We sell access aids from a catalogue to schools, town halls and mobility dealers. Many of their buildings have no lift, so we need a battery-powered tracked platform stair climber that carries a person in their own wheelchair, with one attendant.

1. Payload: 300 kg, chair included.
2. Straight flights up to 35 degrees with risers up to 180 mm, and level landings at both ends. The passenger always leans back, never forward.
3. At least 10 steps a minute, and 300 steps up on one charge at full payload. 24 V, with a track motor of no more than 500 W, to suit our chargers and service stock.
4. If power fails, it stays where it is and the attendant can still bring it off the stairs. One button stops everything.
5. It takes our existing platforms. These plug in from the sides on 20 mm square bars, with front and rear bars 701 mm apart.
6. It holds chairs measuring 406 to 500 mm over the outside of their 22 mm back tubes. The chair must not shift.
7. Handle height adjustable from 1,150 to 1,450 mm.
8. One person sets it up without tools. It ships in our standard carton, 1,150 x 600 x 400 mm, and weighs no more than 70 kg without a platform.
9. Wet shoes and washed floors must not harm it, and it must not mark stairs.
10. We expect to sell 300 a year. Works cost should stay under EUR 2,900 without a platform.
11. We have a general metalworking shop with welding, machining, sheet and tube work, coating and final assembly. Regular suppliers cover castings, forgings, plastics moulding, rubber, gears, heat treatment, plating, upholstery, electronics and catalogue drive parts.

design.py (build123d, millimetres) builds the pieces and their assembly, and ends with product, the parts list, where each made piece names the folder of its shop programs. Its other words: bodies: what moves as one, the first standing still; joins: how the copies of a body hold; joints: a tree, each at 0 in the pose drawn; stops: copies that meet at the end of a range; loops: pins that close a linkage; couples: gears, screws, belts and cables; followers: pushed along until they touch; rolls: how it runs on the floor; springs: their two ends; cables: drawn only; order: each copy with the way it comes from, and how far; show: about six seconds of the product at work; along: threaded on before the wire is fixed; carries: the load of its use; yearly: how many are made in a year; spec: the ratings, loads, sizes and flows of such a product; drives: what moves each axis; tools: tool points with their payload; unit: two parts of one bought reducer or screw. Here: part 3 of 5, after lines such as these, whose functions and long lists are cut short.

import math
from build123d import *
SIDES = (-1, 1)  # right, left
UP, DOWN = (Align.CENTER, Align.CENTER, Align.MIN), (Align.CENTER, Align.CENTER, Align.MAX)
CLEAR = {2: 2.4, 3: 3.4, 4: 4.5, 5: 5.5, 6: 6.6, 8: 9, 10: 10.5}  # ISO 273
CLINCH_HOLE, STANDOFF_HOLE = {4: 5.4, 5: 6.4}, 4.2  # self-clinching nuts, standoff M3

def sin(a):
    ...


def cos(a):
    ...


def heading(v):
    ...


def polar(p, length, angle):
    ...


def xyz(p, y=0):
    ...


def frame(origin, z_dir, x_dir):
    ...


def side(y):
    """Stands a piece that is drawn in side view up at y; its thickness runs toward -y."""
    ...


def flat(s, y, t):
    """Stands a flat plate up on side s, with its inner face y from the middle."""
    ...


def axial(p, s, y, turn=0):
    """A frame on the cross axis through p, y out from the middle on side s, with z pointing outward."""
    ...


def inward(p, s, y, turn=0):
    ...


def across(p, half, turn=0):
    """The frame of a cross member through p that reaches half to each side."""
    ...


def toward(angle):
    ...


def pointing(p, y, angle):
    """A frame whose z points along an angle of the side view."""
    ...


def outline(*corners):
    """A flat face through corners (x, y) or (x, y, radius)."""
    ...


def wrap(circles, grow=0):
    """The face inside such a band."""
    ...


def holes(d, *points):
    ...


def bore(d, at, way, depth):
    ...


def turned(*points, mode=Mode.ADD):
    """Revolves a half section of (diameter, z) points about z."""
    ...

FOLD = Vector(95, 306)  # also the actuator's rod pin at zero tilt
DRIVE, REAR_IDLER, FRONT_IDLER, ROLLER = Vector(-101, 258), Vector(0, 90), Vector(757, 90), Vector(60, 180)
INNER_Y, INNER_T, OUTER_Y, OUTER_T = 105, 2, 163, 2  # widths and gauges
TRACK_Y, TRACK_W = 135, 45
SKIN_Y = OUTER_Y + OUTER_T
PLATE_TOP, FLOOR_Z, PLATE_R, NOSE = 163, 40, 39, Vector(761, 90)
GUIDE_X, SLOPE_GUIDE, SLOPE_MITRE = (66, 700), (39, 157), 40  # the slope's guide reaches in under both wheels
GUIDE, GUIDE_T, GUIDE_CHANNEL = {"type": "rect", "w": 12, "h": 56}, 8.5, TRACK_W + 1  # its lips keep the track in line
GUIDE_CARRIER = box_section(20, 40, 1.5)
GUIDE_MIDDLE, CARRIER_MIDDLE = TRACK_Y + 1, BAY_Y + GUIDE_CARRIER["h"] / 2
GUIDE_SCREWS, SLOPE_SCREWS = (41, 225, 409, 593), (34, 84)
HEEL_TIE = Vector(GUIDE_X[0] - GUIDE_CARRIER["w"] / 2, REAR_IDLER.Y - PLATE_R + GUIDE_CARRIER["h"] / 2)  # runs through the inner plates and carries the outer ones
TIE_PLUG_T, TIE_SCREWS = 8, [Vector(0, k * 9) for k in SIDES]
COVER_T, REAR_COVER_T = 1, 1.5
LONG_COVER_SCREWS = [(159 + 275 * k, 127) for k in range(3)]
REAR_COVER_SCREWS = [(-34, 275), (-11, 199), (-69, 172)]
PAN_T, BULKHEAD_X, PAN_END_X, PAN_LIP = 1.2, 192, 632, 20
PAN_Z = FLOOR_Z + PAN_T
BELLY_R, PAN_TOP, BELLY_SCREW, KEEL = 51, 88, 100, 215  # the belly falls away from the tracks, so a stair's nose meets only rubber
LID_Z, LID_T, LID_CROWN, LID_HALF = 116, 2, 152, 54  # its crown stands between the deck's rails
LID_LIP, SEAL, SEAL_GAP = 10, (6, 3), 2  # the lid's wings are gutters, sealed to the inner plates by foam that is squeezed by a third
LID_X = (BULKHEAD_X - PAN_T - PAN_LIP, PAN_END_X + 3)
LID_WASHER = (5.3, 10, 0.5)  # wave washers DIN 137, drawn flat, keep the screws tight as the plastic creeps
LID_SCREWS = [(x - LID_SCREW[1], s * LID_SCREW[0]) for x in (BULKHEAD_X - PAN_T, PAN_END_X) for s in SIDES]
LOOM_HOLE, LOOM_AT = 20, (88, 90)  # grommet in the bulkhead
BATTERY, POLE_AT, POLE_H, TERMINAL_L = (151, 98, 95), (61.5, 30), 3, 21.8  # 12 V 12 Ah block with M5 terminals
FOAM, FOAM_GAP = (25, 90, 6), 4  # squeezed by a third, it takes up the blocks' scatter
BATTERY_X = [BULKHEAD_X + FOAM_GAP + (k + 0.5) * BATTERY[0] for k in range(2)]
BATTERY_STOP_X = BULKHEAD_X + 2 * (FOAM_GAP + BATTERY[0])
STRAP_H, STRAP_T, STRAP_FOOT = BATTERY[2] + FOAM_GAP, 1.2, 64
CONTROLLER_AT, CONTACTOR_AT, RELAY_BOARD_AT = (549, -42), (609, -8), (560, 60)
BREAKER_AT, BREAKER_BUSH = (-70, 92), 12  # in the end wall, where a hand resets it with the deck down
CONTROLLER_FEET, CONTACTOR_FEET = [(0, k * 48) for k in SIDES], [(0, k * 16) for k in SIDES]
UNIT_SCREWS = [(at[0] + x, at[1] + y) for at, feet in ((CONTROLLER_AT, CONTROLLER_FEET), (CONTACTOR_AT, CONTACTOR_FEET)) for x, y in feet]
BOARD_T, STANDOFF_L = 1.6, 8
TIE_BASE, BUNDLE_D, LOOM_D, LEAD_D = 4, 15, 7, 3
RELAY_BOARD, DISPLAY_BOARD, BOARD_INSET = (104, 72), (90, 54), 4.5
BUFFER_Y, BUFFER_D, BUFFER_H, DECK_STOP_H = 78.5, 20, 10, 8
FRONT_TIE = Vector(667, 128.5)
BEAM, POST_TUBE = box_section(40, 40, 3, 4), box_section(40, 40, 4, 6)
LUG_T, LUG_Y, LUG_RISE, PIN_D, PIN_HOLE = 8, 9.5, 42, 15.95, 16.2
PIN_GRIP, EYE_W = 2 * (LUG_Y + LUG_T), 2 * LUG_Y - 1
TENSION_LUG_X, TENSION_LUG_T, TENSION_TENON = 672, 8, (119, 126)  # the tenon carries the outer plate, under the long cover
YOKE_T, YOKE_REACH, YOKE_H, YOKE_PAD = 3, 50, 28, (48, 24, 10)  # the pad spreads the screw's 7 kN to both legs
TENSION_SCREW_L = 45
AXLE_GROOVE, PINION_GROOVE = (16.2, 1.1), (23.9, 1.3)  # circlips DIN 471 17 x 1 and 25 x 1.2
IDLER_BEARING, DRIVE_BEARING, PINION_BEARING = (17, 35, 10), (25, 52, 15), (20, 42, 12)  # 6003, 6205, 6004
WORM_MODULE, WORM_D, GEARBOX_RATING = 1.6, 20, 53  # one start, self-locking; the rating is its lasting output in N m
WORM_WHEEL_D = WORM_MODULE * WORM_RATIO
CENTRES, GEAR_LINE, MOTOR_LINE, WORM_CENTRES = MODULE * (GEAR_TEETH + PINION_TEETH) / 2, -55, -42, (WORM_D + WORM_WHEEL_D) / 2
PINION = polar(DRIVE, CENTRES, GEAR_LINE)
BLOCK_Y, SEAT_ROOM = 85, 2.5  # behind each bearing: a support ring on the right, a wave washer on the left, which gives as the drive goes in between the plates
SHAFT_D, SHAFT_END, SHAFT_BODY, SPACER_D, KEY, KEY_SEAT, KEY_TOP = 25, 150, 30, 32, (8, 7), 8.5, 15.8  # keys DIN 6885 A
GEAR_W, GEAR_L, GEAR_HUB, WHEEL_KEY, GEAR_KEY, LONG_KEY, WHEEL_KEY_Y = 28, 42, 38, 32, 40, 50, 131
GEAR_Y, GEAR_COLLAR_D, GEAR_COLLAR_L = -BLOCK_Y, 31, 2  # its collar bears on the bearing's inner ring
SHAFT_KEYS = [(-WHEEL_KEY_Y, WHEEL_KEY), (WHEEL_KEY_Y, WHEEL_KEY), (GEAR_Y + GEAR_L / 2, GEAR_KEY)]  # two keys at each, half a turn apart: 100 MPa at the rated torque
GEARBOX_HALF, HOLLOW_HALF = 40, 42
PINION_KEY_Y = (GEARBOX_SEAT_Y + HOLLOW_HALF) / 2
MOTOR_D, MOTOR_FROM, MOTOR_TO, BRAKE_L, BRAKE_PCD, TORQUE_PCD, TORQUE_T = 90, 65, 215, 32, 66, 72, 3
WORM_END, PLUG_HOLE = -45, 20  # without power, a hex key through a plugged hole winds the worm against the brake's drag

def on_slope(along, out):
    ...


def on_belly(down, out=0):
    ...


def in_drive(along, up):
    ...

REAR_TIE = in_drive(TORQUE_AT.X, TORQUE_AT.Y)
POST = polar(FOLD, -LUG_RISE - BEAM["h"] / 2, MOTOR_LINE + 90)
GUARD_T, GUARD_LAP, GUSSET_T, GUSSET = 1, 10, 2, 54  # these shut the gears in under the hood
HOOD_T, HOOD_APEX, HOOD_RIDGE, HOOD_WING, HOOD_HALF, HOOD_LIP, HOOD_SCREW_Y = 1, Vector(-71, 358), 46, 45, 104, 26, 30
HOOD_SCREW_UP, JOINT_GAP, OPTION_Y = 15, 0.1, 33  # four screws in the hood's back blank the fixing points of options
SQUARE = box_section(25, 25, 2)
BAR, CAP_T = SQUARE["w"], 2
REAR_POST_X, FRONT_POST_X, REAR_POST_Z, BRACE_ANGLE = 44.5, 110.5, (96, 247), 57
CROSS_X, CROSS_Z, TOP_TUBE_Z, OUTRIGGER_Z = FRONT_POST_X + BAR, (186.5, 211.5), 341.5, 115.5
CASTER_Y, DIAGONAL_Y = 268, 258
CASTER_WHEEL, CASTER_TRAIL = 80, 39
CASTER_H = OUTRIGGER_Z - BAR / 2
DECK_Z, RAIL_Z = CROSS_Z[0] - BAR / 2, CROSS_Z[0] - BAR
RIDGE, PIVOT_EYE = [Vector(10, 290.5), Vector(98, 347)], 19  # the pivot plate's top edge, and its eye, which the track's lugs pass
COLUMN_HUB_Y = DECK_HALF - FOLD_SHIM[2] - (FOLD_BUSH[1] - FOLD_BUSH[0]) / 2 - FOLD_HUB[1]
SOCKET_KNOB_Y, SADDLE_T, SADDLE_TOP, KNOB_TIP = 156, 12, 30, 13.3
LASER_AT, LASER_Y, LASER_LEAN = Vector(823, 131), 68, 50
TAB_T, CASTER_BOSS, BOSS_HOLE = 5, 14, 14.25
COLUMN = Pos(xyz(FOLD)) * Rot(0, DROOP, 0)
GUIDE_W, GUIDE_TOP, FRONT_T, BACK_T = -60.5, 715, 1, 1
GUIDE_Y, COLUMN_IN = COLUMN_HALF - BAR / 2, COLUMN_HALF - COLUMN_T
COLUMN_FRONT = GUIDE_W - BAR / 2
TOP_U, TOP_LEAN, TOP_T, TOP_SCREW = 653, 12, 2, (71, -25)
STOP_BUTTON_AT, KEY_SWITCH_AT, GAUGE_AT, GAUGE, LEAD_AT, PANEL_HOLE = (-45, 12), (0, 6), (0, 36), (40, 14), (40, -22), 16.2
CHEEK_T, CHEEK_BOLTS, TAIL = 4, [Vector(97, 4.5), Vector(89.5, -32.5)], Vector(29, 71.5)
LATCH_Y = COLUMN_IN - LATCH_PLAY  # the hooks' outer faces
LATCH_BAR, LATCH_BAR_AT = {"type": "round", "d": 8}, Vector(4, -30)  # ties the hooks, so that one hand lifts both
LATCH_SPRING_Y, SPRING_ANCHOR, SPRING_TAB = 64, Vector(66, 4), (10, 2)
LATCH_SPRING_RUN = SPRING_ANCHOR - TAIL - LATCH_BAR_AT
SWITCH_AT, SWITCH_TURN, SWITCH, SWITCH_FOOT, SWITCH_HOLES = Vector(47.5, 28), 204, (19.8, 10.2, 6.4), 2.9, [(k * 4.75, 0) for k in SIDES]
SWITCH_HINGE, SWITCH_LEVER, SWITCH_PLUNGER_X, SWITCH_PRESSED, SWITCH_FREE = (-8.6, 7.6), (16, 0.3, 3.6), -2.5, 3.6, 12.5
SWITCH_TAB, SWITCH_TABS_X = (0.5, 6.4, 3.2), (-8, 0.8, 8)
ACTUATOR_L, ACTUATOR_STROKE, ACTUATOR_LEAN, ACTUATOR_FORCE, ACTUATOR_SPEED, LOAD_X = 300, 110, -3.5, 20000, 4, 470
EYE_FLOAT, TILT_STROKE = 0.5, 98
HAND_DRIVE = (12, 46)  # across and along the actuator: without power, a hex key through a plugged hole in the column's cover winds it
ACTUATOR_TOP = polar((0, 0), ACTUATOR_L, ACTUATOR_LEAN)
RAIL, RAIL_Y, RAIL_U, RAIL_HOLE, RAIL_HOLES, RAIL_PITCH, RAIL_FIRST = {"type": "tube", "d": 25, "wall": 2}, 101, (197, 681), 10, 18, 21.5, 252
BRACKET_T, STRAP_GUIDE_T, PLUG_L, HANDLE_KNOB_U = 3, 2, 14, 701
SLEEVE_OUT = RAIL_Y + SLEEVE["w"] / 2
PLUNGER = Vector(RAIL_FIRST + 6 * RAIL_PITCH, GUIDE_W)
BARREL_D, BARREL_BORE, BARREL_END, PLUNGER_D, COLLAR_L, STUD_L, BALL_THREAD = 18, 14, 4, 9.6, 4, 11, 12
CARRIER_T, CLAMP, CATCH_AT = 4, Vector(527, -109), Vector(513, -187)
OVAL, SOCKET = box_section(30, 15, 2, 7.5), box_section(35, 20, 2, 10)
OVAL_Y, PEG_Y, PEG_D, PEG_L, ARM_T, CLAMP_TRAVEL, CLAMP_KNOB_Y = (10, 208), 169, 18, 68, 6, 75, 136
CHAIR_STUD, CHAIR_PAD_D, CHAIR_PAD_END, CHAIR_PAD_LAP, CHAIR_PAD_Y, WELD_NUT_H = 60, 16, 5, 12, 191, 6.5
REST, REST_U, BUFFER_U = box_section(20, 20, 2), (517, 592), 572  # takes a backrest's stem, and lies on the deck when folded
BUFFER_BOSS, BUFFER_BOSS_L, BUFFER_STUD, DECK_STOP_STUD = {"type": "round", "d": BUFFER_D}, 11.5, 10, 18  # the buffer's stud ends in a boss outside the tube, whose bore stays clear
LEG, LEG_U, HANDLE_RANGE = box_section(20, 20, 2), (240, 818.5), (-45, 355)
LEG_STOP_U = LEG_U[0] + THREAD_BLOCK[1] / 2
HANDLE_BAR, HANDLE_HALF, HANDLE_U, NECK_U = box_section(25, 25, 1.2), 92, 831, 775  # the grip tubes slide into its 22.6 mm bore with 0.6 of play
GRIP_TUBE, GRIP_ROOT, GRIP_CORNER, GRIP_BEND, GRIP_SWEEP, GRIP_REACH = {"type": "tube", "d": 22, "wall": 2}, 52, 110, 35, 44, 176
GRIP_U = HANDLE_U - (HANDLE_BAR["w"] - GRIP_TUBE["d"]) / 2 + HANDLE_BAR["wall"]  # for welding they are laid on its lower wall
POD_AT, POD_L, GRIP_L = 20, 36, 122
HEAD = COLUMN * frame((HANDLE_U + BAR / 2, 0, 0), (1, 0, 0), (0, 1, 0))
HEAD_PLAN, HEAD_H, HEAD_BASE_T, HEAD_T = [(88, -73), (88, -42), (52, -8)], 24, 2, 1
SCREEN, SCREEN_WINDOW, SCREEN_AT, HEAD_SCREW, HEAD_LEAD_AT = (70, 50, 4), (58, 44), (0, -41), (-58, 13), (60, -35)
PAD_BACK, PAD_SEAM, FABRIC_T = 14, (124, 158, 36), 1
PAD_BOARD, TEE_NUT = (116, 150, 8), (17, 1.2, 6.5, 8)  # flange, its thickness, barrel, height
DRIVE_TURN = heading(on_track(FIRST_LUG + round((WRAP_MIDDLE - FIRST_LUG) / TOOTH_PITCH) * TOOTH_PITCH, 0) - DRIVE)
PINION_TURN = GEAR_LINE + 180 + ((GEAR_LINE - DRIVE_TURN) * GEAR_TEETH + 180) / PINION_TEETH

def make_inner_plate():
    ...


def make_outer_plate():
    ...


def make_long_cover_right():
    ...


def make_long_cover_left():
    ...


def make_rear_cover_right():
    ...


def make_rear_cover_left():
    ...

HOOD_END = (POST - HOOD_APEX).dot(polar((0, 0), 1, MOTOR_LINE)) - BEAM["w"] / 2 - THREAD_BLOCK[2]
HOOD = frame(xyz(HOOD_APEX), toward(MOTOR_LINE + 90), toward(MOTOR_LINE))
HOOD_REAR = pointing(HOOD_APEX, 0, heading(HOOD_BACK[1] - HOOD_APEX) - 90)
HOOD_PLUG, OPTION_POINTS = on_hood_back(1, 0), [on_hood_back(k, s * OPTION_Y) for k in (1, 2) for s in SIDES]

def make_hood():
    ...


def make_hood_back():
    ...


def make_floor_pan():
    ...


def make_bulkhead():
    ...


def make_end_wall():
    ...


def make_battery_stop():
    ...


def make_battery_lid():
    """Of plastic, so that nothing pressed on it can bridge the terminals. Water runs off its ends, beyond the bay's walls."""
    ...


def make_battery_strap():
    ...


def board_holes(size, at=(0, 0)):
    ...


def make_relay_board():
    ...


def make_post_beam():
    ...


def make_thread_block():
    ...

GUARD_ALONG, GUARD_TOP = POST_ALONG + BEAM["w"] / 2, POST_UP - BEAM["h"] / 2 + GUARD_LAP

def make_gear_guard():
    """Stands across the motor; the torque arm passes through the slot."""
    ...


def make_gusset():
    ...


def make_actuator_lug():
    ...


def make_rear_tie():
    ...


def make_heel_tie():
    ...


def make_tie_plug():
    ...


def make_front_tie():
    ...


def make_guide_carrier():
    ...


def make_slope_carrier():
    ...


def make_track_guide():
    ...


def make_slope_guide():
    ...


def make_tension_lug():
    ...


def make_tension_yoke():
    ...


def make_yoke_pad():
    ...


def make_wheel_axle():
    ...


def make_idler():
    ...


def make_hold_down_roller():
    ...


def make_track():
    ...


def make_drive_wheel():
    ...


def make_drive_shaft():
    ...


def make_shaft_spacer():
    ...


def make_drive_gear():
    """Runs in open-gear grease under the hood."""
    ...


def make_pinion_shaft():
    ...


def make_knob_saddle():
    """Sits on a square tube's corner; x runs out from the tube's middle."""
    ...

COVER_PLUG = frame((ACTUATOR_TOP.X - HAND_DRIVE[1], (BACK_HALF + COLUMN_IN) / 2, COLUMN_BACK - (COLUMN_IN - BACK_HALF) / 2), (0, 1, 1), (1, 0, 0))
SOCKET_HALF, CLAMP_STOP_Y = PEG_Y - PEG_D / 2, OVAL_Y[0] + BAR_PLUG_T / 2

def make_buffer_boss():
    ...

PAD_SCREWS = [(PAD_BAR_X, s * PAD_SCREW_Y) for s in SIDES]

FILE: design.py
def make_pad_cover_back():
    with BuildPart() as panel:
        with BuildSketch():
            RectangleRounded(*PAD_SEAM)
            holes(CLEAR[5], *PAD_SCREWS)
        extrude(amount=FABRIC_T)
    return panel.part


# ================================================================ standard parts
def screw(kind, d, length):
    key = {3: 2, 4: 2.5, 5: 3, 6: 4, 8: 5, 10: 6}[d]
    with BuildPart() as piece:
        shank = [(0, -length), (d - 1.2, -length), (d, 0.6 - length)]
        if kind == "ISO7380":
            head, high = {3: 5.7, 4: 7.6, 5: 9.5, 6: 10.5, 8: 14, 10: 17.5}[d], 0.55 * d
            turned(*shank, (d, 0), (head, 0), (head, 0.15 * high), (0.75 * head, high, 0.9 * high), (0, high))
        elif kind == "ISO4762":
            head, high, key = {4: 7, 5: 8.5, 6: 10, 8: 13, 10: 16}[d], d, {4: 3, 5: 4, 6: 5, 8: 6, 10: 8}[d]
            turned(*shank, (d, 0), (head, 0), (head, 0.9 * d), (0.9 * head, d), (0, d))
        elif kind == "ISO10642":
            high = 0
            turned(*shank, (d, -0.62 * d), (2.24 * d, 0), (0, 0))
        else:
            high, key = 0.66 * d, 0
            turned(*shank, (d, 0), (0, 0))
            with BuildSketch():
                RegularPolygon(13 / 2, 6, major_radius=False)
            extrude(amount=high)
        if key:
            with BuildSketch(Plane.XY.offset(high)):
                RegularPolygon(key / 2, 6, major_radius=False)
            extrude(amount=-0.4 * d, mode=Mode.SUBTRACT)
    return piece.part


def make_switch_screw():
    with BuildPart() as piece:
        turned((0, -12), (1.5, -12), (2, -11.75), (2, 0), (4, 0), (4, 0.7), (2.4, 1.6), (0, 1.6))
        with Locations(*[Location((0, 0, 1.6), (0, 0, a)) for a in (0, 90)]):
            Box(2, 0.5, 1, align=DOWN, mode=Mode.SUBTRACT)
    return piece.part


def set_screw(d, length):
    with BuildPart() as piece:
        turned((0, -length), (0.7 * d, -length), (d, 0.15 * d - length), (d, 0), (0, 0))
        with BuildSketch():
            RegularPolygon(d / 4, 6, major_radius=False)
        extrude(amount=-0.6 * d, mode=Mode.SUBTRACT)
    return piece.part


def nut(d, flats, high, collar=0):
    with BuildPart() as piece:
        with BuildSketch():
            RegularPolygon(flats / 2, 6, major_radius=False)
        extrude(amount=high)
        if collar:
            turned((0, high), (0.94 * flats, high), (0.8 * flats, high + collar), (0, high + collar))
        bore(d, (0, 0, 0), (0, 0, 1), high + collar)
    return piece.part


def ring(inside, outside, high):
    with BuildPart() as piece:
        turned((inside, 0), (outside, 0), (outside, high), (inside, high))
    return piece.part


def bearing(inside, outside, width):
    race = inside + 0.32 * (outside - inside)
    return ring(inside, race, width), ring(race + 0.6, outside, width)


def flanged_bush(inside, outside, length, rim):
    wall = (outside - inside) / 2
    with BuildPart() as bush:
        turned((inside, wall), (rim, wall), (rim, 0), (outside, 0), (outside, wall - length), (inside, wall - length))
    return bush.part


def parallel_key(length):
    with BuildPart() as key:
        with BuildSketch():
            SlotOverall(length, KEY[0])
        extrude(amount=KEY[1])
    return key.part


def open_clip(groove, outside, t, gap):
    with BuildPart() as clip:
        with BuildSketch():
            Circle(outside / 2)
            Circle(groove / 2, mode=Mode.SUBTRACT)
            Rectangle(outside, gap, align=(Align.MIN, Align.CENTER), mode=Mode.SUBTRACT)
        extrude(amount=t)
    return clip.part


def clinch_nut(d, body):
    with BuildPart() as piece:
        turned((d, -0.9), (CLINCH_HOLE[d], -0.9), (CLINCH_HOLE[d], 0), (body, 0), (body, 2), (d, 2))
    return piece.part


def cable_tie(d):
    """A self-adhesive mount with its tie drawn round a cable that runs along x."""
    with BuildPart() as piece:
        Box(19, 19, TIE_BASE, align=UP)
        with Locations(Location((0, 0, TIE_BASE + d / 2), (0, 90, 0))):
            Cylinder(d / 2 + 1.2, 3.6)
            Cylinder(d / 2 + 0.1, 3.6, mode=Mode.SUBTRACT)
    return piece.part


def make_leg_tie():
    """A cable tie drawn round a handlebar leg and the lead that lies on its back."""
    r, inset = LEG["r"], LEG["w"] / 2 - LEG["r"]
    held = [((-inset, -inset), r), ((inset, -inset), r), ((inset, inset), r), ((0, (LEG["h"] + LEAD_D) / 2), LEAD_D / 2 + 0.1), ((-inset, inset), r)]
    with BuildPart() as tie:
        with BuildSketch():
            add(wrap(held, 1.2))
            with Locations((LEG["w"] / 2 + 2.5, inset - 2)):
                Rectangle(4, 5)
            add(wrap(held), mode=Mode.SUBTRACT)
        extrude(amount=1.8, both=True)
    return tie.part


def make_flange_nut():
    with BuildPart() as piece:
        add(nut(5, 8, 5))
        turned((5, 0), (11.8, 0), (11.8, 1), (8, 1.7), (5, 1.7))
    return piece.part


def make_weld_nut():
    with BuildPart() as piece:
        with BuildSketch():
            RectangleRounded(14, 14, 2.2)
            Circle(4, mode=Mode.SUBTRACT)
        extrude(amount=6.5)
    return piece.part


def dowel(d, length):
    with BuildPart() as pin:
        turned((0, 0), (0.8 * d, 0), (d, 0.1 * d), (d, length - 0.1 * d), (0.8 * d, length), (0, length))
    return pin.part


def make_foam_pad():
    with BuildPart() as pad:
        Box(*FOAM, align=DOWN)
    return pad.part


def make_lid_seal():
    with BuildPart() as seal:
        Box(LID_X[1] - LID_X[0], *SEAL, align=UP)
    return seal.part


def make_tee_nut():
    rim, t, barrel, high = TEE_NUT
    with BuildPart() as piece:
        turned((5, -t), (rim, -t), (rim, 0), (barrel, 0), (barrel, high - t), (5, high - t))
    return piece.part


def make_ring_terminal():
    with BuildPart() as terminal:
        with BuildSketch():
            Circle(9.5 / 2)
            Rectangle(9, 4.8, align=(Align.MIN, Align.CENTER))
            holes(5.3, (0, 0))
        extrude(amount=1)
        with BuildSketch(Plane.YZ.offset(TERMINAL_L)):
            with Locations((0, 2.8)):
                Circle(6.7 / 2)
        extrude(amount=-13.5)
    return terminal.part


def make_hole_plug():
    with BuildPart() as plug:
        turned((0, 1.5), (22, 1.5), (24, 1), (24, 0), (PLUG_HOLE - 0.1, 0), (PLUG_HOLE - 0.1, -1.3), (PLUG_HOLE + 0.8, -2), (PLUG_HOLE - 1, -8.7), (17.5, -8.7), (17.5, 0), (0, 0))
        with Locations((0, 0, -0.8)), PolarLocations(PLUG_HOLE / 2, 6):
            Box(PLUG_HOLE / 2, 2, 10, align=DOWN, mode=Mode.SUBTRACT)
    return plug.part


def wave_washer(inside, outside, t):
    with BuildPart() as washer:
        turned((inside, 0), (inside + 2, 0), (outside, SEAT_ROOM - t), (outside, SEAT_ROOM), (outside - 2, SEAT_ROOM), (inside, t))
    return washer.part


def grommet(hole, inside, t):
    with BuildPart() as piece:
        turned((inside, 2), (hole + 4, 2, 1), (hole + 4, 0), (hole, 0), (hole, -t), (hole + 4, -t), (hole + 4, -t - 2, 1), (inside, -t - 2))
    return piece.part


def buffer(high, stud):
    with BuildPart() as piece:
        turned((0, -stud), (6, -stud), (6, 0), (BUFFER_D, 0), (BUFFER_D, high, 2), (0, high))
    return piece.part


def star_knob(d):
    """DIN 6336 pattern; the hub's face is at z = 0."""
    with BuildPart() as knob:
        with BuildSketch(Plane.XY.offset(13)) as star:
            Circle(d / 2)
            with PolarLocations(0.74 * d, 6):
                Circle(0.3 * d, mode=Mode.SUBTRACT)
            fillet(star.vertices(), 0.1 * d)
        extrude(amount=12)
        fillet(knob.faces().sort_by(Axis.Z)[-1].edges(), 2)
        turned((0, 0), (14, 0), (18, 13), (0, 13))
        bore(0.45 * d, (0, 0, 25), (0, 0, -1), 0.6)
        bore(8, (0, 0, 0), (0, 0, 1), 14)
    return knob.part


def knob_stud(length):
    with BuildPart() as stud:
        turned((0, -length), (6.5, -length), (8, 0.75 - length), (8, 14), (0, 14))
    return stud.part


def make_chair_pad():
    """A rubber cap on the end of the knob's stud; the knob's face is at z = 0."""
    end = -CHAIR_STUD
    with BuildPart() as pad:
        turned((0, end - CHAIR_PAD_END), (CHAIR_PAD_D - 2, end - CHAIR_PAD_END), (CHAIR_PAD_D, end - CHAIR_PAD_END + 1), (CHAIR_PAD_D, end + CHAIR_PAD_LAP),
               (8, end + CHAIR_PAD_LAP), (8, end), (0, end))
    return pad.part


def make_thumb_screw():
    """DIN 464 pattern, M8x16; the collar's face is at z = 0."""
    with BuildPart() as piece:
        turned((0, -16), (6.5, -16), (8, -15.25), (8, 0), (16, 0), (16, 10), (30, 10), (30, 18), (0, 18))
    return piece.part


def ball_knob(d):
    """DIN 319 E pattern with an M8 insert."""
    with BuildPart() as ball:
        with Locations((0, 0, 0.42 * d)):
            Sphere(d / 2)
        split(bisect_by=Plane.XY)
        bore(8, (0, 0, 0), (0, 0, 1), BALL_THREAD)
    return ball.part


# ================================================================ bought units
def along_worm(d, start, end, mode=Mode.ADD):
    with Locations(Plane(origin=(start, WORM_CENTRES, 0), z_dir=(1, 0, 0))):
        Cylinder(d / 2, end - start, align=UP, mode=mode)


def make_gearbox_housing():
    with BuildPart() as housing:
        turned((0, -GEARBOX_HALF), (86, -GEARBOX_HALF), (86, -27), (96, -25, 4), (96, 25, 4), (86, 27), (86, GEARBOX_HALF), (0, GEARBOX_HALF))
        along_worm(44, WORM_END, MOTOR_FROM)
        along_worm(MOTOR_D, MOTOR_FROM - 10, MOTOR_FROM)
        Cylinder(44, 44, mode=Mode.SUBTRACT)
        Cylinder(20.05, 2 * GEARBOX_HALF, mode=Mode.SUBTRACT)
        along_worm(30, -28, 34, Mode.SUBTRACT)
        along_worm(15.1, WORM_END, MOTOR_FROM, Mode.SUBTRACT)
        for k in range(4):
            bore(6, polar((0, 0, -GEARBOX_HALF), TORQUE_PCD / 2, 45 + 90 * k), (0, 0, 1), 14)
    return housing.part


def make_worm_wheel():
    with BuildPart() as wheel:
        half = [(SHAFT_D, HOLLOW_HALF), (40, HOLLOW_HALF), (40, 21.8), (48, 21.8), (48, 10), (WORM_WHEEL_D - 1, 10)]
        turned(*half, *[(d, -z) for d, z in half[::-1]])
        Box(KEY_TOP, KEY[0], 2 * HOLLOW_HALF, align=(Align.MIN, Align.CENTER, Align.CENTER), mode=Mode.SUBTRACT)
    return wheel.part


def make_motor_stator():
    with BuildPart() as stator:
        along_worm(MOTOR_D, MOTOR_FROM, MOTOR_TO)
        along_worm(MOTOR_D - 8, MOTOR_FROM + 8, MOTOR_TO - 12, Mode.SUBTRACT)
        along_worm(MOTOR_D - 8, MOTOR_FROM + 18, MOTOR_FROM + 103)  # magnets
        along_worm(62, MOTOR_FROM + 18, MOTOR_FROM + 103, Mode.SUBTRACT)
        along_worm(15.1, MOTOR_FROM, MOTOR_TO, Mode.SUBTRACT)
        for a in (90, 210, 330):
            bore(4, (MOTOR_TO, WORM_CENTRES + BRAKE_PCD / 2 * sin(a), BRAKE_PCD / 2 * cos(a)), (-1, 0, 0), 10)
    return stator.part


def make_motor_rotor():
    """Hex socket, worm, armature, commutator, and a tail with a flat for the brake."""
    with BuildPart() as rotor:
        along_worm(15, WORM_END, MOTOR_TO)
        with BuildSketch(Plane.YZ.offset(WORM_END)):
            with Locations((WORM_CENTRES, 0)):
                RegularPolygon(4, 6, major_radius=False)
        extrude(amount=10, mode=Mode.SUBTRACT)
        along_worm(WORM_D, -24, 24)
        along_worm(60, MOTOR_FROM + 18, MOTOR_FROM + 103)
        along_worm(32, MOTOR_FROM + 110, MOTOR_TO - 12.2)
        along_worm(24, MOTOR_FROM + 8.2, MOTOR_FROM + 18)
        along_worm(10, MOTOR_TO, MOTOR_TO + 16)
        with Locations((MOTOR_TO, WORM_CENTRES + 4, 0)):
            Box(16, 2, 10, align=(Align.MIN, Align.MIN, Align.CENTER), mode=Mode.SUBTRACT)
    return rotor.part


def make_brake_body():
    with BuildPart() as body:
        turned((19, 5.7), (75, 5.7), (75, 9.5), (76, 9.5), (76, BRAKE_L - 1), (74, BRAKE_L), (19, BRAKE_L))
        for a in (90, 210, 330):
            with Locations(polar((0, 0), BRAKE_PCD / 2, a)):
                Cylinder(3.5, 6, align=UP)
            bore(4.3, polar((0, 0), BRAKE_PCD / 2, a), (0, 0, 1), BRAKE_L)
    return body.part


def make_brake_disc():
    with BuildPart() as disc:
        turned((0, 0.1), (57, 0.1), (57, 5.6), (18, 5.6), (18, 14), (0, 14))
        with BuildSketch():
            Circle(5)
            with Locations((0, 4)):
                Rectangle(10, 2, align=(Align.CENTER, Align.MIN), mode=Mode.SUBTRACT)
        extrude(amount=14, mode=Mode.SUBTRACT)
    return disc.part


def actuator_eye(z, play=0):
    """play: how far its pin can move each way along z."""
    for d, mode in ((34, Mode.ADD), (16, Mode.SUBTRACT)):
        with BuildSketch(Plane.XZ) as shape:
            with Locations((0, z)):
                if play:
                    SlotCenterToCenter(2 * play, d, rotation=90)
                else:
                    Circle(d / 2)
        extrude(shape.sketch, amount=EYE_W / 2, both=True, mode=mode)


def make_actuator_housing():
    """Rear pin at the origin along y, rod toward +z, motor at +y."""
    with BuildPart() as housing:
        with BuildSketch(Plane.XY.offset(22)):
            with Locations((0, 24)):
                SlotCenterToCenter(48, 62, rotation=90)
        extrude(amount=48)
        fillet(housing.edges().group_by(Axis.Z)[0], 4)
        Box(32, EYE_W, 22, align=UP)
        actuator_eye(0)
        turned((0, 70), (48, 70), (48, ACTUATOR_L - 52), (51, ACTUATOR_L - 52), (51, ACTUATOR_L - 38), (0, ACTUATOR_L - 38))
        with Locations((0, 48, 70)):
            Cylinder(30, 110, align=UP)
        socket = Plane(origin=(0, *HAND_DRIVE), z_dir=(1, 1, 0)).offset(54)
        with Locations(socket):
            Cylinder(8, 20, align=DOWN)
        with BuildSketch(socket):
            RegularPolygon(3, 6, major_radius=False)
        extrude(amount=-8, mode=Mode.SUBTRACT)
        bore(32.2, (0, 0, 72), (0, 0, 1), ACTUATOR_L)
        turned((0, 72), (22, 72), (22, 230), (0, 230))  # trapezoidal screw
    return housing.part


def make_actuator_rod():
    neck = ACTUATOR_L - 21 - EYE_FLOAT
    with BuildPart() as rod:
        turned((22.4, 74), (32, 74), (32, neck), (0, neck), (0, 235), (24, 235), (24, 110), (22.4, 110))
        with Locations((0, 0, neck)):
            Box(25, EYE_W, ACTUATOR_L - neck, align=UP)
        actuator_eye(ACTUATOR_L, EYE_FLOAT)
    return rod.part


def make_battery():
    with BuildPart() as battery:
        Box(*BATTERY, align=UP)
        fillet(battery.edges().filter_by(Axis.Z), 3)
        for s in SIDES:
            with Locations((POLE_AT[0], s * POLE_AT[1], BATTERY[2])):
                Cylinder(6, POLE_H, align=UP)
            bore(5, (POLE_AT[0], s * POLE_AT[1], BATTERY[2] + POLE_H), (0, 0, -1), 9)
    return battery.part


def boxed_unit(size, screws, studs):
    with BuildPart() as unit:
        Box(*size, align=UP)
        fillet(unit.edges().filter_by(Axis.Z), 4)
        with Locations(*[(*p, size[2]) for p in studs]):
            Cylinder(3, 8, align=UP)
        for p in screws:
            bore(4, (*p, 0), (0, 0, 1), 9)
    return unit.part


def make_controller():
    return boxed_unit((72, 115, 36), CONTROLLER_FEET, [(-24, y) for y in (-45, -25, 25, 45)] + [(24, 20), (0, -20)])


def make_contactor():
    return boxed_unit((40, 46, 48), CONTACTOR_FEET, [(-6, -12), (-6, 12), (12, 0)])


def make_breaker():
    """The panel lies on z = 0; the button that resets it stands out of the bush."""
    with BuildPart() as breaker:
        Box(30, 16, 34, align=DOWN)
        turned((0, 0), (BREAKER_BUSH, 0), (BREAKER_BUSH, 10), (7, 10), (7, 16, 1), (0, 16))
        with Locations(*[(k * 9, 0, -34) for k in SIDES]):
            Cylinder(2.5, 7, align=DOWN)
    return breaker.part


def make_caster_head():
    with BuildPart() as head:
        turned((8, 0), (46, 0), (62, -5, 3), (62, -8), (16, -8), (16, -13.4), (24, -13.4), (24, -16), (8, -16))
    return head.part


CASTER_AXLE = Vector(-CASTER_TRAIL, CASTER_WHEEL / 2 - CASTER_H)


def make_caster_fork():
    with BuildPart() as fork:
        with BuildSketch(Plane.XZ):
            add(outline((8, -12), (8, -22), (CASTER_AXLE.X + 6, CASTER_AXLE.Y - 14, 10), (CASTER_AXLE.X - 13, CASTER_AXLE.Y - 14, 10), (CASTER_AXLE.X - 13, -15, 3), (-24, -15), (-20, -12)))
        extrude(amount=18, both=True)
        turned((0, -8.2), (58, -8.2), (62, -11, 2), (62, -21, 2), (57, -21), (0, -21))
        bore(55, (0, 0, -13.2), (0, 0, -1), 9)
        with Locations((0, 0, -18)):
            Box(140, 31, 100, align=DOWN, mode=Mode.SUBTRACT)
        bore(16.2, (0, 0, 0), (0, 0, -1), 20)
        with BuildSketch(Plane.XZ):
            with Locations(CASTER_AXLE):
                RegularPolygon(8.5, 6, major_radius=False)
        extrude(amount=23, both=True)
        with Locations(xyz(CASTER_AXLE)):
            Box(24, 31, 24, mode=Mode.SUBTRACT)
        with Locations(Location(xyz(CASTER_AXLE), (90, 0, 0))):
            Cylinder(6, 31)
    return fork.part


def solid_wheel(d, width, inside):
    half = [(inside + 0.2, width / 2), (inside + 9, width / 2), (inside + 9, width / 2 - 3), (0.58 * d, width / 2 - 3), (0.6 * d, width / 2 - 1), (0.62 * d, width / 2 - 3),
            (0.64 * d, width / 2 - 1), (d, width / 2 - 1, width / 5)]
    with BuildPart() as wheel:
        turned(*half, *[(dia, -z, *r) for dia, z, *r in half[::-1]])
    return wheel.part


def make_laser():
    """A diode module in its swivel clip; it looks along -x."""
    with BuildPart() as laser:
        Box(14, 14, 3, align=UP)
        with Locations((-3, 13, 0)):
            Box(14, 14, 18, align=UP)
        with Locations(Location((-10, 13, 10), (0, 90, 0))):
            Cylinder(6, 32)
        bore(CLEAR[5], (0, 0, 0), (0, 0, 1), 3)
    return laser.part


def make_stop_body():
    with BuildPart() as body:
        turned((0, -30), (14, -30), (14, -11), (16, -11), (16, 0), (20, 0), (20, 5), (10.2, 5), (10.2, -2), (0, -2))
    return body.part


def make_stop_head():
    with BuildPart() as head:
        turned((0, 2), (10, 2), (10, 11), (26, 11), (30, 14, 1), (30, 17), (27, 18), (30, 19), (30, 25, 4), (0, 26))
    return head.part


def make_key_switch():
    with BuildPart() as switch:
        turned((0, -26), (14, -26), (14, -12), (16, -12), (16, 0), (21, 0), (19, 4), (0, 4))
    return switch.part


def make_key():
    with BuildPart() as key:
        with BuildSketch(Plane.YZ):
            add(outline((-4, 4), (4, 4), (4, 13), (12, 15, 3), (12, 35, 8), (-12, 35, 8), (-12, 15, 3), (-4, 13)))
            holes(5, (0, 29))
        extrude(amount=2, both=True)
    return key.part


def make_latch_switch():
    """Its side lies on z = 0, with the origin between its two holes."""
    rise, middle = (Align.CENTER, Align.MIN, Align.CENTER), SWITCH[2] / 2
    with BuildPart() as switch:
        with Locations((0, -SWITCH_FOOT, middle)):
            Box(*SWITCH, align=rise)
        with Locations(*[(x, -SWITCH_FOOT - SWITCH_TAB[1], middle) for x in SWITCH_TABS_X]):
            Box(*SWITCH_TAB, align=rise)
        with Locations((SWITCH_PLUNGER_X, SWITCH_HINGE[1] - 3, middle)):
            Box(3, 3, 2.1, align=rise, mode=Mode.SUBTRACT)
        with Locations((*SWITCH_HINGE, middle)):
            Cylinder(0.65, SWITCH_LEVER[2] + 0.2, mode=Mode.SUBTRACT)
        for p in SWITCH_HOLES:
            bore(2.35, (*p, 0), (0, 0, 1), SWITCH[2])
    return switch.part


def make_switch_lever():
    """Turns about z; the plunger follows it."""
    with BuildPart() as lever:
        Cylinder(0.6, SWITCH_LEVER[2])
        Box(*SWITCH_LEVER, align=(Align.MIN, Align.CENTER, Align.CENTER))
        with Locations(Plane(origin=(SWITCH_PLUNGER_X - SWITCH_HINGE[0], 0, 0), z_dir=(0, -1, 0))):
            Cylinder(1, 2.6, align=UP)
    return lever.part


def make_gauge():
    with BuildPart() as gauge:
        Box(GAUGE[0] + 4, GAUGE[1] + 4, 2, align=UP)
        Box(GAUGE[0] - 0.2, GAUGE[1] - 0.2, 16, align=DOWN)
        with Locations((0, 0, -TOP_T)):  # snap barbs
            Box(GAUGE[0] + 1, 6, 1.5, align=DOWN)
        with Locations((0, 0, 2)), GridLocations(7, 0, 5, 1):
            Box(5, 7, 0.8, mode=Mode.SUBTRACT)
    return gauge.part


def make_jack():
    with BuildPart() as jack:
        turned((0, -13), (6.5, -13), (6.5, -8), (8, -8), (8, 0), (10, 0), (10, 2), (5.6, 2), (5.6, -6), (0, -6))
    return jack.part


def make_screen():
    with BuildPart() as screen:
        Box(*SCREEN, align=DOWN)
    return screen.part


def rubber_grip(inside):
    """Diamond tread; z runs from the pod to the closed end."""
    with BuildPart() as grip:
        turned((inside, 0), (44, 0), (44, 4, 1.5), (31, 6, 2), (31, GRIP_L - 9), (35, GRIP_L - 8), (35, GRIP_L + 2, 3), (22, GRIP_L + 2), (21, GRIP_L + 1), (0, GRIP_L + 1),
               (0, GRIP_L - 1.8), (inside, GRIP_L - 1.8))
        with BuildSketch(Plane.XZ) as grooves:
            for lean in (-42, 42):
                with Locations(*[(0, 25 + 17 * k) for k in range(5)]):
                    Rectangle(44, 1.2, rotation=lean)
        add(extrude(grooves.sketch, amount=17, both=True, mode=Mode.PRIVATE) - Cylinder(14.8, 2 * GRIP_L, mode=Mode.PRIVATE), mode=Mode.SUBTRACT)
    return grip.part


ROCKERS = [(33, 0, POD_L / 2), (26, 4, POD_L / 2)]


def pod_seats(rocker):
    """The set screw's thread, and the rocker's pocket with its trunnion holes."""
    bore(5, (0, 0, POD_L / 2), (0, 1, 0), 32)
    with Locations(rocker):
        Box(12, 14, 20, mode=Mode.SUBTRACT)
        with Locations((-3, 0, 0)):
            Cylinder(1.5, 18, rotation=(90, 0, 0), mode=Mode.SUBTRACT)


def pod_shells(low, high, screw_at):
    """The seam between a pod's two shells, and the sunk screw that draws them together."""
    with BuildSketch(Plane.XZ) as seam:
        with Locations(((low + high) / 2, POD_L / 2)):
            Rectangle(high - low + 10, POD_L + 2)
            RectangleRounded(high - low - 1, POD_L - 1, 3, mode=Mode.SUBTRACT)
    extrude(seam.sketch, amount=0.4, both=True, mode=Mode.SUBTRACT)
    bore(6.5, screw_at, (0, -1, 0), 20)
    with Locations(Plane(origin=screw_at, z_dir=(0, -1, 0))):
        Cylinder(2.8, 2, align=UP)


def make_accelerator_pod():
    """x points up in use."""
    with BuildPart() as pod:
        with BuildSketch():
            add(outline((-52, -16, 4), (-8, -31, 20), (33, -26, 22), (33, 26, 22), (-14, 29, 14), (-46, 14, 5)))
        extrude(amount=POD_L)
        fillet(pod.edges().group_by(Axis.Z)[0] + pod.edges().group_by(Axis.Z)[-1], 3)
        pod_shells(-49, 33, (-36, -17, POD_L / 2))
        turned((0, POD_L), (24, POD_L), (24, POD_L + 20), (0, POD_L + 20))
        bore(GRIP_TUBE["d"], (0, 0, 0), (0, 0, 1), POD_L + 20)
        bore(7, (-36, 0, POD_L), (0, 0, -1), 3)
        pod_seats(ROCKERS[0])
    return pod.part


def make_twist_grip():
    with BuildPart() as grip:
        add(rubber_grip(GRIP_TUBE["d"] + 0.3))
        bore(24.2, (0, 0, 0), (0, 0, 1), 20.2)
    return grip.part


def make_tilt_pod():
    with BuildPart() as pod:
        with BuildSketch():
            add(outline((-22, -20, 3), (18, -20, 3), (26, -10, 3), (26, 20, 3), (18, 32, 3), (-14, 32, 3), (-22, 22, 3)))
        extrude(amount=POD_L)
        fillet(pod.edges().group_by(Axis.Z)[0] + pod.edges().group_by(Axis.Z)[-1], 2)
        pod_shells(-22, 26, (-15, -17, POD_L / 2))
        bore(GRIP_TUBE["d"], (0, 0, 0), (0, 0, 1), POD_L)
        bore(6, (-16, 12, 0), (0, 0, 1), 3)
        pod_seats(ROCKERS[1])
    return pod.part


def make_rocker():
    with BuildPart() as rocker:
        with BuildSketch(Plane.XZ):
            Polygon((-6, -9.8), (4, -9.8), (2, 0), (4, 9.8), (-6, 9.8), align=None)
        extrude(amount=6.8, both=True)
        with Locations((-3, 0, 0)):
            Cylinder(1.5, 17.6, rotation=(90, 0, 0))
    return rocker.part


# ================================================================ places
TRACK_WHEELS = [(p, s) for p in (REAR_IDLER, FRONT_IDLER, ROLLER) for s in SIDES]
AXLE_ENDS = [(p, inward(p, s, INNER_Y)) for p, s in TRACK_WHEELS] + [(p, axial(p, s, SKIN_Y)) for p, s in TRACK_WHEELS]
FLOOR_RUN, SLOPE_RUN = [Vector(x, REAR_IDLER.Y) for x in GUIDE_X], [on_slope(s, 0) for s in SLOPE_GUIDE[::-1]]
STRAP_SCREWS = [(x, s * STRAP_FOOT) for x in BATTERY_X for s in SIDES]
FLIP = Rot(180, 0, 0)
SHAFT, PINION_SHAFT, GEAR_MOTOR = axial(DRIVE, 1, 0, DRIVE_TURN), axial(PINION, 1, 0, PINION_TURN), across(PINION, 0, MOTOR_LINE)
BRAKE = GEAR_MOTOR * frame((MOTOR_TO, WORM_CENTRES, 0), (1, 0, 0), (0, 0, -1))
SOCKET_AT, OUTRIGGER_AT, SOCKET_KNOB_LEAN = Vector(FRONT_POST_X, TOP_TUBE_Z), Vector(FRONT_POST_X, OUTRIGGER_Z), 135
CASTERS = [Pos(FRONT_POST_X, s * CASTER_Y, CASTER_H) for s in SIDES]
LASER = axial(LASER_AT, -1, LASER_Y + TAB_T, LASER_LEAN)
FOLD_PINS, HINGE_PINS = [inward(FOLD, s, COLUMN_HUB_Y) for s in SIDES], [axial(FOLD, -1, PIN_GRIP / 2), COLUMN * axial(ACTUATOR_TOP, -1, PIN_GRIP / 2)]
ACTUATOR = COLUMN * frame(xyz(ACTUATOR_TOP), toward(ACTUATOR_LEAN + 180), toward(ACTUATOR_LEAN + 90))
FRONT_W = COLUMN_FRONT + SQUARE["r"]
SOCKET_STUD, CLAMP_STUD = 20, 30
RIDGE_LINE, LATCH_SPRING_LINE = heading(RIDGE[1] - RIDGE[0]), heading(LATCH_SPRING_RUN)
LATCH_SPRINGS = [COLUMN * pointing(polar(TAIL + LATCH_BAR_AT, LATCH_BAR["d"] / 2, LATCH_SPRING_LINE), s * LATCH_SPRING_Y, LATCH_SPRING_LINE) for s in SIDES]
LATCHES = [COLUMN * side(s * LATCH_Y) * Pos(TAIL) for s in SIDES]
LATCH_SWITCH = COLUMN * inward(SWITCH_AT, -1, COLUMN_IN, SWITCH_TURN)
LEVER = LATCH_SWITCH * Pos(*SWITCH_HINGE, SWITCH[2] / 2) * Rot(0, 0, SWITCH_PRESSED)
BREAKER = pointing((PAN_END_X, BREAKER_AT[1]), BREAKER_AT[0], 0)
# On each block the right pole is plus. The lugs point forward, but for the one that takes the link between the blocks.
POLES = [Pos(x + POLE_AT[0], s * POLE_AT[1], PAN_Z + BATTERY[2] + POLE_H) * Rot(0, 0, turn) for x, turns in zip(BATTERY_X, ((0, 0), (0, 180))) for s, turn in zip(SIDES, turns)]
FOAM_PADS = [*[Pos(x, 0, PAN_Z + STRAP_H) for x in BATTERY_X], *[frame((x, 0, PAN_Z + FOAM[0] / 2 + 3), (s, 0, 0), (0, 0, 1)) for x, s in zip((BULKHEAD_X, BATTERY_STOP_X), SIDES)]]
BEARING_BACKS = [[axial(p, s, BLOCK_Y + size[2]) for s in SIDES] for p, size in ((DRIVE, DRIVE_BEARING), (PINION, PINION_BEARING))]


def runner(ends, out, s, y):
    """The frame of a strip along a run of the track; x points to the track."""
    way = heading(ends[1] - ends[0])
    return frame(xyz(polar(ends[s > 0], out, way - 90), s * y), toward(way) * -s, toward(way - 90))


def guide_at(ends, s):
    return runner(ends, PLATE_R + GUIDE["w"] / 2, s, GUIDE_MIDDLE)


def key_at(z, s=1):
    return frame((s * KEY_SEAT, 0, z), (s, 0, 0), (0, 0, 1))


def along_column(u, y, angle=0):
    """On the line of guide tubes and rails."""
    return COLUMN * pointing((u, GUIDE_W), y, angle)


def outward(s):
    return Rot(0, 0, 90 - 90 * s)


def on_corner(s):
    return along_column(HANDLE_KNOB_U, s * GUIDE_Y) * Rot(0, 0, 90 - 45 * s)


def on_grip(s, reach):
    return COLUMN * frame((GRIP_U, s * (GRIP_CORNER + reach * cos(GRIP_SWEEP)), GUIDE_W + reach * sin(GRIP_SWEEP)), (0, s * cos(GRIP_SWEEP), sin(GRIP_SWEEP)), (1, 0, 0))


GUIDE_FIXINGS = [guide_at(run, s) * frame((-GUIDE["w"] / 2, GUIDE_MIDDLE - CARRIER_MIDDLE, z), (1, 0, 0), (0, 1, 0))
                 for run, spots in ((FLOOR_RUN, GUIDE_SCREWS), (SLOPE_RUN, SLOPE_SCREWS)) for s in SIDES for z in spots]

SOCKET_KNOBS = [pointing(polar(SOCKET_AT, KNOB_TIP + SOCKET_STUD, SOCKET_KNOB_LEAN), s * SOCKET_KNOB_Y, SOCKET_KNOB_LEAN) for s in SIDES]
HANDLE_KNOBS = [on_corner(s) * frame((KNOB_TIP + CLAMP_STUD, 0, 0), (1, 0, 0), (0, 0, 1)) for s in SIDES]
CLAMP_KNOBS = [COLUMN * pointing(CLAMP + Vector(OVAL["w"] / 2 + CLAMP_STUD, 0), s * CLAMP_KNOB_Y, 0) for s in SIDES]
RAIL_PLUNGERS, CHAIR_PLUNGERS = [COLUMN * axial(PLUNGER, s, SLEEVE_OUT) for s in SIDES], [COLUMN * axial(CATCH_AT, s, OVAL_Y[1]) for s in SIDES]
CHAIR_PAD_NUTS = [COLUMN * pointing(CLAMP + Vector(0, OVAL["h"] / 2), s * CHAIR_PAD_Y, 90) for s in SIDES]
CHAIR_PADS = [place * Pos(0, 0, WELD_NUT_H) for place in CHAIR_PAD_NUTS]
RAIL_ENDS = [along_column(u, s * RAIL_Y, angle) for u, angle in zip(RAIL_U, (0, 180)) for s in SIDES]
COVER_SCREWS = [(p, s, t) for s in SIDES for spots, t in ((LONG_COVER_SCREWS, COVER_T), (REAR_COVER_SCREWS, REAR_COVER_T)) for p in spots]
HOOD_FIXINGS = [HOOD * pointing((HOOD_END, HOOD_SCREW_UP), s * HOOD_SCREW_Y, 0) for s in SIDES]
DISPLAY_FIXINGS = [HEAD * frame((s * (HEAD_PLAN[0][0] + HEAD_T), *HEAD_SCREW), (s, 0, 0), (0, 1, 0)) for s in SIDES]
LEG_STOPS = [COLUMN * pointing((LEG_STOP_U, GUIDE_W + LEG["h"] / 2), s * GUIDE_Y, 90) for s in SIDES]
BAR_STOPS = [COLUMN * pointing(CLAMP - Vector(OVAL["w"] / 2, 0), s * CLAMP_STOP_Y, 180) for s in SIDES]
REST_W = CLAMP.Y + (SOCKET["h"] + REST["h"]) / 2
DECK_STOPS = [Pos(xyz(FRONT_TIE + Vector(0, BAR / 2), s * BUFFER_Y)) for s in SIDES]
BUFFER_SEAT = COLUMN * Pos(BUFFER_U, 0, REST_W - REST["h"] / 2) * FLIP
BUNDLE_TIES = [frame((BULKHEAD_X - 34, s * INNER_Y, LOOM_AT[1]), (0, -s, 0), (1, 0, 0)) for s in SIDES]
FRAME_TIE = frame((CROSS_X - BAR / 2, 45, CROSS_Z[1]), (-1, 0, 0), (0, 0, 1))  # parts the slack for the tilt from that for the fold
SWITCH_TIES, LOOM_TIES = ([COLUMN * Pos(u, s * 40, FRONT_W + FRONT_T) for u in (150, 500)] for s in SIDES)
LEG_TIE = along_column(NECK_U + LEG["w"] / 2 + 3, -GUIDE_Y)
LEAD_TIES = [Pos(x, -54, DECK_Z) * FLIP for x in (190, 420, 650)]

if __name__ == "__main__":
    inner_plate, outer_plate, track, axle, guide_screw = make_inner_plate(), make_outer_plate(), make_track(), make_wheel_axle(), screw("ISO10642", 5, 16)
    m3x6, m4x6, m4x8, m5x6, m5x8, m6x16, m8x16, m10x16 = (screw("ISO7380", *size) for size in ((3, 6), (4, 6), (4, 8), (5, 6), (5, 8), (6, 16), (8, 16), (10, 16)))
    weld_nut, lock_nut, small_lock_nut, clinch_m4, clinch_m5 = make_weld_nut(), nut(8, 13, 6.8, 2.4), nut(6, 10, 5.2, 1.8), clinch_nut(4, 7.9), clinch_nut(5, 8.7)
    standoff = ring(3, STANDOFF_HOLE, STANDOFF_L)
    idler_rings, drive_rings, pinion_rings = bearing(*IDLER_BEARING), bearing(*DRIVE_BEARING), bearing(*PINION_BEARING)
    idler_seats = [axial(p, s, TRACK_Y + k * (TRACK_W - IDLER_BEARING[2]) / 2 - IDLER_BEARING[2] / 2) for p, s in TRACK_WHEELS for k in SIDES]
    large_knob, actuator_lug, saddle = star_knob(40), make_actuator_lug(), make_knob_saddle()
    assembly = Compound(children=[
        *[flat(s, INNER_Y, INNER_T) * inner_plate for s in SIDES],  # Inner plate
        across(POST, INNER_Y, MOTOR_LINE) * make_post_beam(),  # Post beam-1
        pointing(in_drive(GUARD_ALONG, 0), 0, MOTOR_LINE) * make_gear_guard(),  # Gear guard-1
        *[frame(xyz(in_drive(GUARD_ALONG - BEAM["w"] - GUSSET_T / 2, GUARD_TOP), s * INNER_Y), toward(MOTOR_LINE) * s, (0, s, 0)) * make_gusset() for s in SIDES],  # Gusset
        *[place * make_thread_block() for place in HOOD_FIXINGS + [stop * Pos(0, 0, -LEG["wall"]) * FLIP for stop in LEG_STOPS]],  # Thread block
        *[place * actuator_lug for place in [flat(s, LUG_Y, LUG_T) * Pos(FOLD) * Rot(0, 0, MOTOR_LINE + 90) for s in SIDES] + [COLUMN * flat(s, LUG_Y, LUG_T) * Pos(ACTUATOR_TOP) * Rot(0, 0, 180) for s in SIDES]],  # Actuator lug
        across(REAR_TIE, INNER_Y) * make_rear_tie(),  # Rear tie-1
        across(FRONT_TIE, INNER_Y) * make_front_tie(),  # Front tie-1
        across(HEEL_TIE, OUTER_Y) * make_heel_tie(),  # Heel tie-1
        *[inward(HEEL_TIE, s, OUTER_Y) * make_tie_plug() for s in SIDES],  # Tie plug
        *[axial(HEEL_TIE + p, s, SKIN_Y) * screw("ISO7380", 8, 12) for s in SIDES for p in TIE_SCREWS],  # Tie screw
        Location() * make_floor_pan(),  # Floor pan-1
        pointing((BULKHEAD_X - PAN_T, 0), 0, 0) * make_bulkhead(),  # Bulkhead-1
        pointing((PAN_END_X, 0), 0, 0) * make_end_wall(),  # End wall-1
        *[runner(FLOOR_RUN, PLATE_R - GUIDE_CARRIER["w"] / 2, s, CARRIER_MIDDLE) * make_guide_carrier() for s in SIDES],  # Guide carrier
        *[runner(SLOPE_RUN, PLATE_R - GUIDE_CARRIER["w"] / 2, s, CARRIER_MIDDLE) * make_slope_carrier() for s in SIDES],  # Slope carrier
        *[guide_at(FLOOR_RUN, s) * make_track_guide() for s in SIDES],  # Track guide
        *[guide_at(SLOPE_RUN, s) * make_slope_guide() for s in SIDES],  # Slope guide
        *[place * Pos(0, 0, GUIDE_T - 1) * guide_screw for place in GUIDE_FIXINGS],  # Guide screw
        *[place * Pos(0, 0, -GUIDE_CARRIER["wall"]) * FLIP * make_flange_nut() for place in GUIDE_FIXINGS],  # Guide nut
        *[frame((TENSION_LUG_X + (s < 0) * TENSION_LUG_T, s * TRACK_Y, FRONT_IDLER.Y), (s, 0, 0), (0, s, 0)) * make_tension_lug() for s in SIDES],  # Tension lug
        *[Pos(xyz(FRONT_IDLER, s * TRACK_Y)) * make_tension_yoke() for s in SIDES],  # Tension yoke
        *[pointing(FRONT_IDLER - Vector(YOKE_REACH, 0), s * TRACK_Y, 180) * make_yoke_pad() for s in SIDES],  # Yoke pad
        *[pointing(FRONT_IDLER - Vector(YOKE_REACH + YOKE_PAD[2] + TENSION_SCREW_L, 0), s * TRACK_Y, 180) * screw("ISO4017", 8, TENSION_SCREW_L) for s in SIDES],  # Tension screw
        *[pointing((TENSION_LUG_X, FRONT_IDLER.Y), s * TRACK_Y, 180) * nut(8, 13, 4) for s in SIDES],  # Tension nut
        *[axial(p, s, TRACK_Y) * axle for p, s in TRACK_WHEELS],  # Wheel axle
        *[axial(p, s, TRACK_Y) * make_idler() for p, s in TRACK_WHEELS[:4]],  # Idler
        *[axial(p, s, TRACK_Y) * make_hold_down_roller() for p, s in TRACK_WHEELS[4:]],  # Hold down roller
        *[place * idler_rings[0] for place in idler_seats],  # Idler bearing inner ring
        *[place * idler_rings[1] for place in idler_seats],  # Idler bearing outer ring
        *[axial(p, s, TRACK_Y + k * (TRACK_W + AXLE_GROOVE[1]) / 2 - 0.5) * open_clip(AXLE_GROOVE[0], 21, 1, 3.3) for p, s in TRACK_WHEELS for k in SIDES],  # Axle circlip
        *[place * Pos(0, 0, 2 * (p == FRONT_IDLER)) * m10x16 for p, place in AXLE_ENDS],  # Axle screw
        *[place * ring(10.5, 20, 2) for p, place in AXLE_ENDS if p == FRONT_IDLER],  # Axle washer
        *[side(s * TRACK_Y) * track for s in SIDES],  # Track
        *[flat(s, OUTER_Y, OUTER_T) * outer_plate for s in SIDES],  # Outer plate
        side(-SKIN_Y) * make_long_cover_right(),  # Long cover right-1
        side(SKIN_Y) * make_long_cover_left(),  # Long cover left-1
        side(-SKIN_Y) * make_rear_cover_right(),  # Rear cover right-1
        side(SKIN_Y) * make_rear_cover_left(),  # Rear cover left-1
        *[axial(p, s, SKIN_Y + t) * m5x6 for p, s, t in COVER_SCREWS],  # Cover screw
        *[inward(p, s, OUTER_Y) * clinch_m5 for p, s, _ in COVER_SCREWS],  # Cover nut
        HOOD * make_hood(),  # Hood-1
        HOOD_REAR * make_hood_back(),  # Hood back-1
        *[place * make_hole_plug() for place in (HOOD_PLUG, COLUMN * COVER_PLUG)],  # Hole plug
        *[place * m4x6 for place in OPTION_POINTS],  # Option screw
        *[place * Pos(0, 0, -HOOD_T) * FLIP * clinch_m4 for place in OPTION_POINTS],  # Option nut
        *[place * m5x6 for place in [fixing * FLIP * Pos(0, 0, HOOD_T) for fixing in HOOD_FIXINGS] + [pointing(on_belly(BELLY_SCREW, HOOD_T), s * HOOD_SCREW_Y, GEAR_LINE - 90) for s in SIDES]],  # Hood screw
        *[place * clinch_m5 for place in [pointing(on_belly(BELLY_SCREW, -PAN_T), s * HOOD_SCREW_Y, GEAR_LINE + 90) for s in SIDES] + [Pos(*p, FLOOR_Z) * FLIP for p in STRAP_SCREWS] + [Pos(*p, LID_Z - PAN_T) * FLIP for p in LID_SCREWS[::-1]]],  # Clinch nut
        *[Pos(x, 0, PAN_Z) * make_battery() for x in BATTERY_X],  # Battery
        *[place * make_ring_terminal() for place in POLES],  # Ring terminal
        *[place * Pos(0, 0, 1) * m5x8 for place in POLES],  # Terminal screw
        Pos(BATTERY_STOP_X, 0, PAN_Z) * make_battery_stop(),  # Battery stop-1
        *[Pos(x, 0, PAN_Z) * make_battery_strap() for x in BATTERY_X],  # Battery strap
        *[place * make_foam_pad() for place in FOAM_PADS],  # Foam pad
        *[Pos(*p, PAN_Z + STRAP_T) * m5x6 for p in STRAP_SCREWS],  # Strap screw
        Pos(*CONTROLLER_AT, PAN_Z) * make_controller(),  # Motor controller-1
        Pos(*CONTACTOR_AT, PAN_Z) * make_contactor(),  # Contactor-1
        BREAKER * make_breaker(),  # Circuit breaker-1
        BREAKER * Pos(0, 0, PAN_T) * nut(BREAKER_BUSH, 15, 2.5),  # Breaker nut-1
        *[Pos(*p, FLOOR_Z) * FLIP * m4x8 for p in UNIT_SCREWS],  # Unit screw
        *[place * standoff for place in [Pos(*p, FLOOR_Z) for p in board_holes(RELAY_BOARD, RELAY_BOARD_AT)] + [HEAD * Pos(p) for p in board_holes(DISPLAY_BOARD, SCREEN_AT)]],  # Standoff
        Pos(*RELAY_BOARD_AT, FLOOR_Z + STANDOFF_L) * make_relay_board(),  # Relay board-1
        *[place * Pos(0, 0, STANDOFF_L + BOARD_T) * m3x6 for place in [Pos(*p, FLOOR_Z) for p in board_holes(RELAY_BOARD, RELAY_BOARD_AT)] + [HEAD * Pos(p) for p in board_holes(DISPLAY_BOARD, SCREEN_AT)]],  # Board screw
        *[pointing((BULKHEAD_X, LOOM_AT[1]), s * LOOM_AT[0], 0) * grommet(LOOM_HOLE, 15, PAN_T) for s in SIDES],  # Loom grommet
        Location() * make_battery_lid(),  # Battery lid-1
        *[axial((sum(LID_X) / 2, LID_Z + LID_LIP - SEAL[0] / 2), s, INNER_Y - SEAL_GAP) * make_lid_seal() for s in SIDES],  # Lid seal
        *[Pos(*p, LID_Z + LID_T) * ring(*LID_WASHER) for p in LID_SCREWS],  # Lid washer
        *[Pos(*p, LID_Z + LID_T + LID_WASHER[2]) * m5x8 for p in LID_SCREWS],  # Lid screw
        *[place * buffer(DECK_STOP_H, DECK_STOP_STUD) for place in DECK_STOPS],  # Deck stop
        BUFFER_SEAT * Pos(0, 0, BUFFER_BOSS_L) * buffer(BUFFER_H, BUFFER_STUD),  # Rubber buffer-1
        *[place * Pos(0, 0, -SQUARE["wall"]) * FLIP * small_lock_nut for place in DECK_STOPS],  # Buffer nut
        BUFFER_SEAT * make_buffer_boss(),  # Buffer boss-1
        *[place * cable_tie(BUNDLE_D) for place in BUNDLE_TIES + [FRAME_TIE]],  # Bundle tie
        *[place * cable_tie(LOOM_D) for place in LOOM_TIES],  # Loom tie
        *[place * cable_tie(LEAD_D) for place in LEAD_TIES + SWITCH_TIES],  # Lead tie

        SHAFT * make_drive_shaft(),  # Drive shaft-1
        *[SHAFT * key_at(z, s) * parallel_key(length) for s in SIDES for z, length in SHAFT_KEYS[:2]],  # Wheel key
        *[SHAFT * key_at(z, s) * parallel_key(length) for s in SIDES for z, length in SHAFT_KEYS[2:]],  # Gear key
        SHAFT * Pos(0, 0, GEAR_Y) * make_drive_gear(),  # Drive gear-1
        *[axial(DRIVE, s, BLOCK_Y + DRIVE_BEARING[2]) * make_shaft_spacer() for s in SIDES],  # Shaft spacer
        *[axial(DRIVE, s, BLOCK_Y) * drive_rings[0] for s in SIDES],  # Drive bearing inner ring
        *[axial(DRIVE, s, BLOCK_Y) * drive_rings[1] for s in SIDES],  # Drive bearing outer ring
        *[axial(DRIVE, s, TRACK_Y - TRACK_W / 2, DRIVE_TURN) * make_drive_wheel() for s in SIDES],  # Drive wheel
        *[axial(DRIVE, s, SHAFT_END + 0.5) * ring(10.5, 30, 2.5) for s in SIDES],  # End washer
        *[axial(DRIVE, s, SHAFT_END + 3) * screw("ISO7380", 10, 20) for s in SIDES],  # End screw
        PINION_SHAFT * make_pinion_shaft(),  # Pinion shaft-1
        PINION_SHAFT * key_at(PINION_KEY_Y) * parallel_key(LONG_KEY),  # Pinion key-1
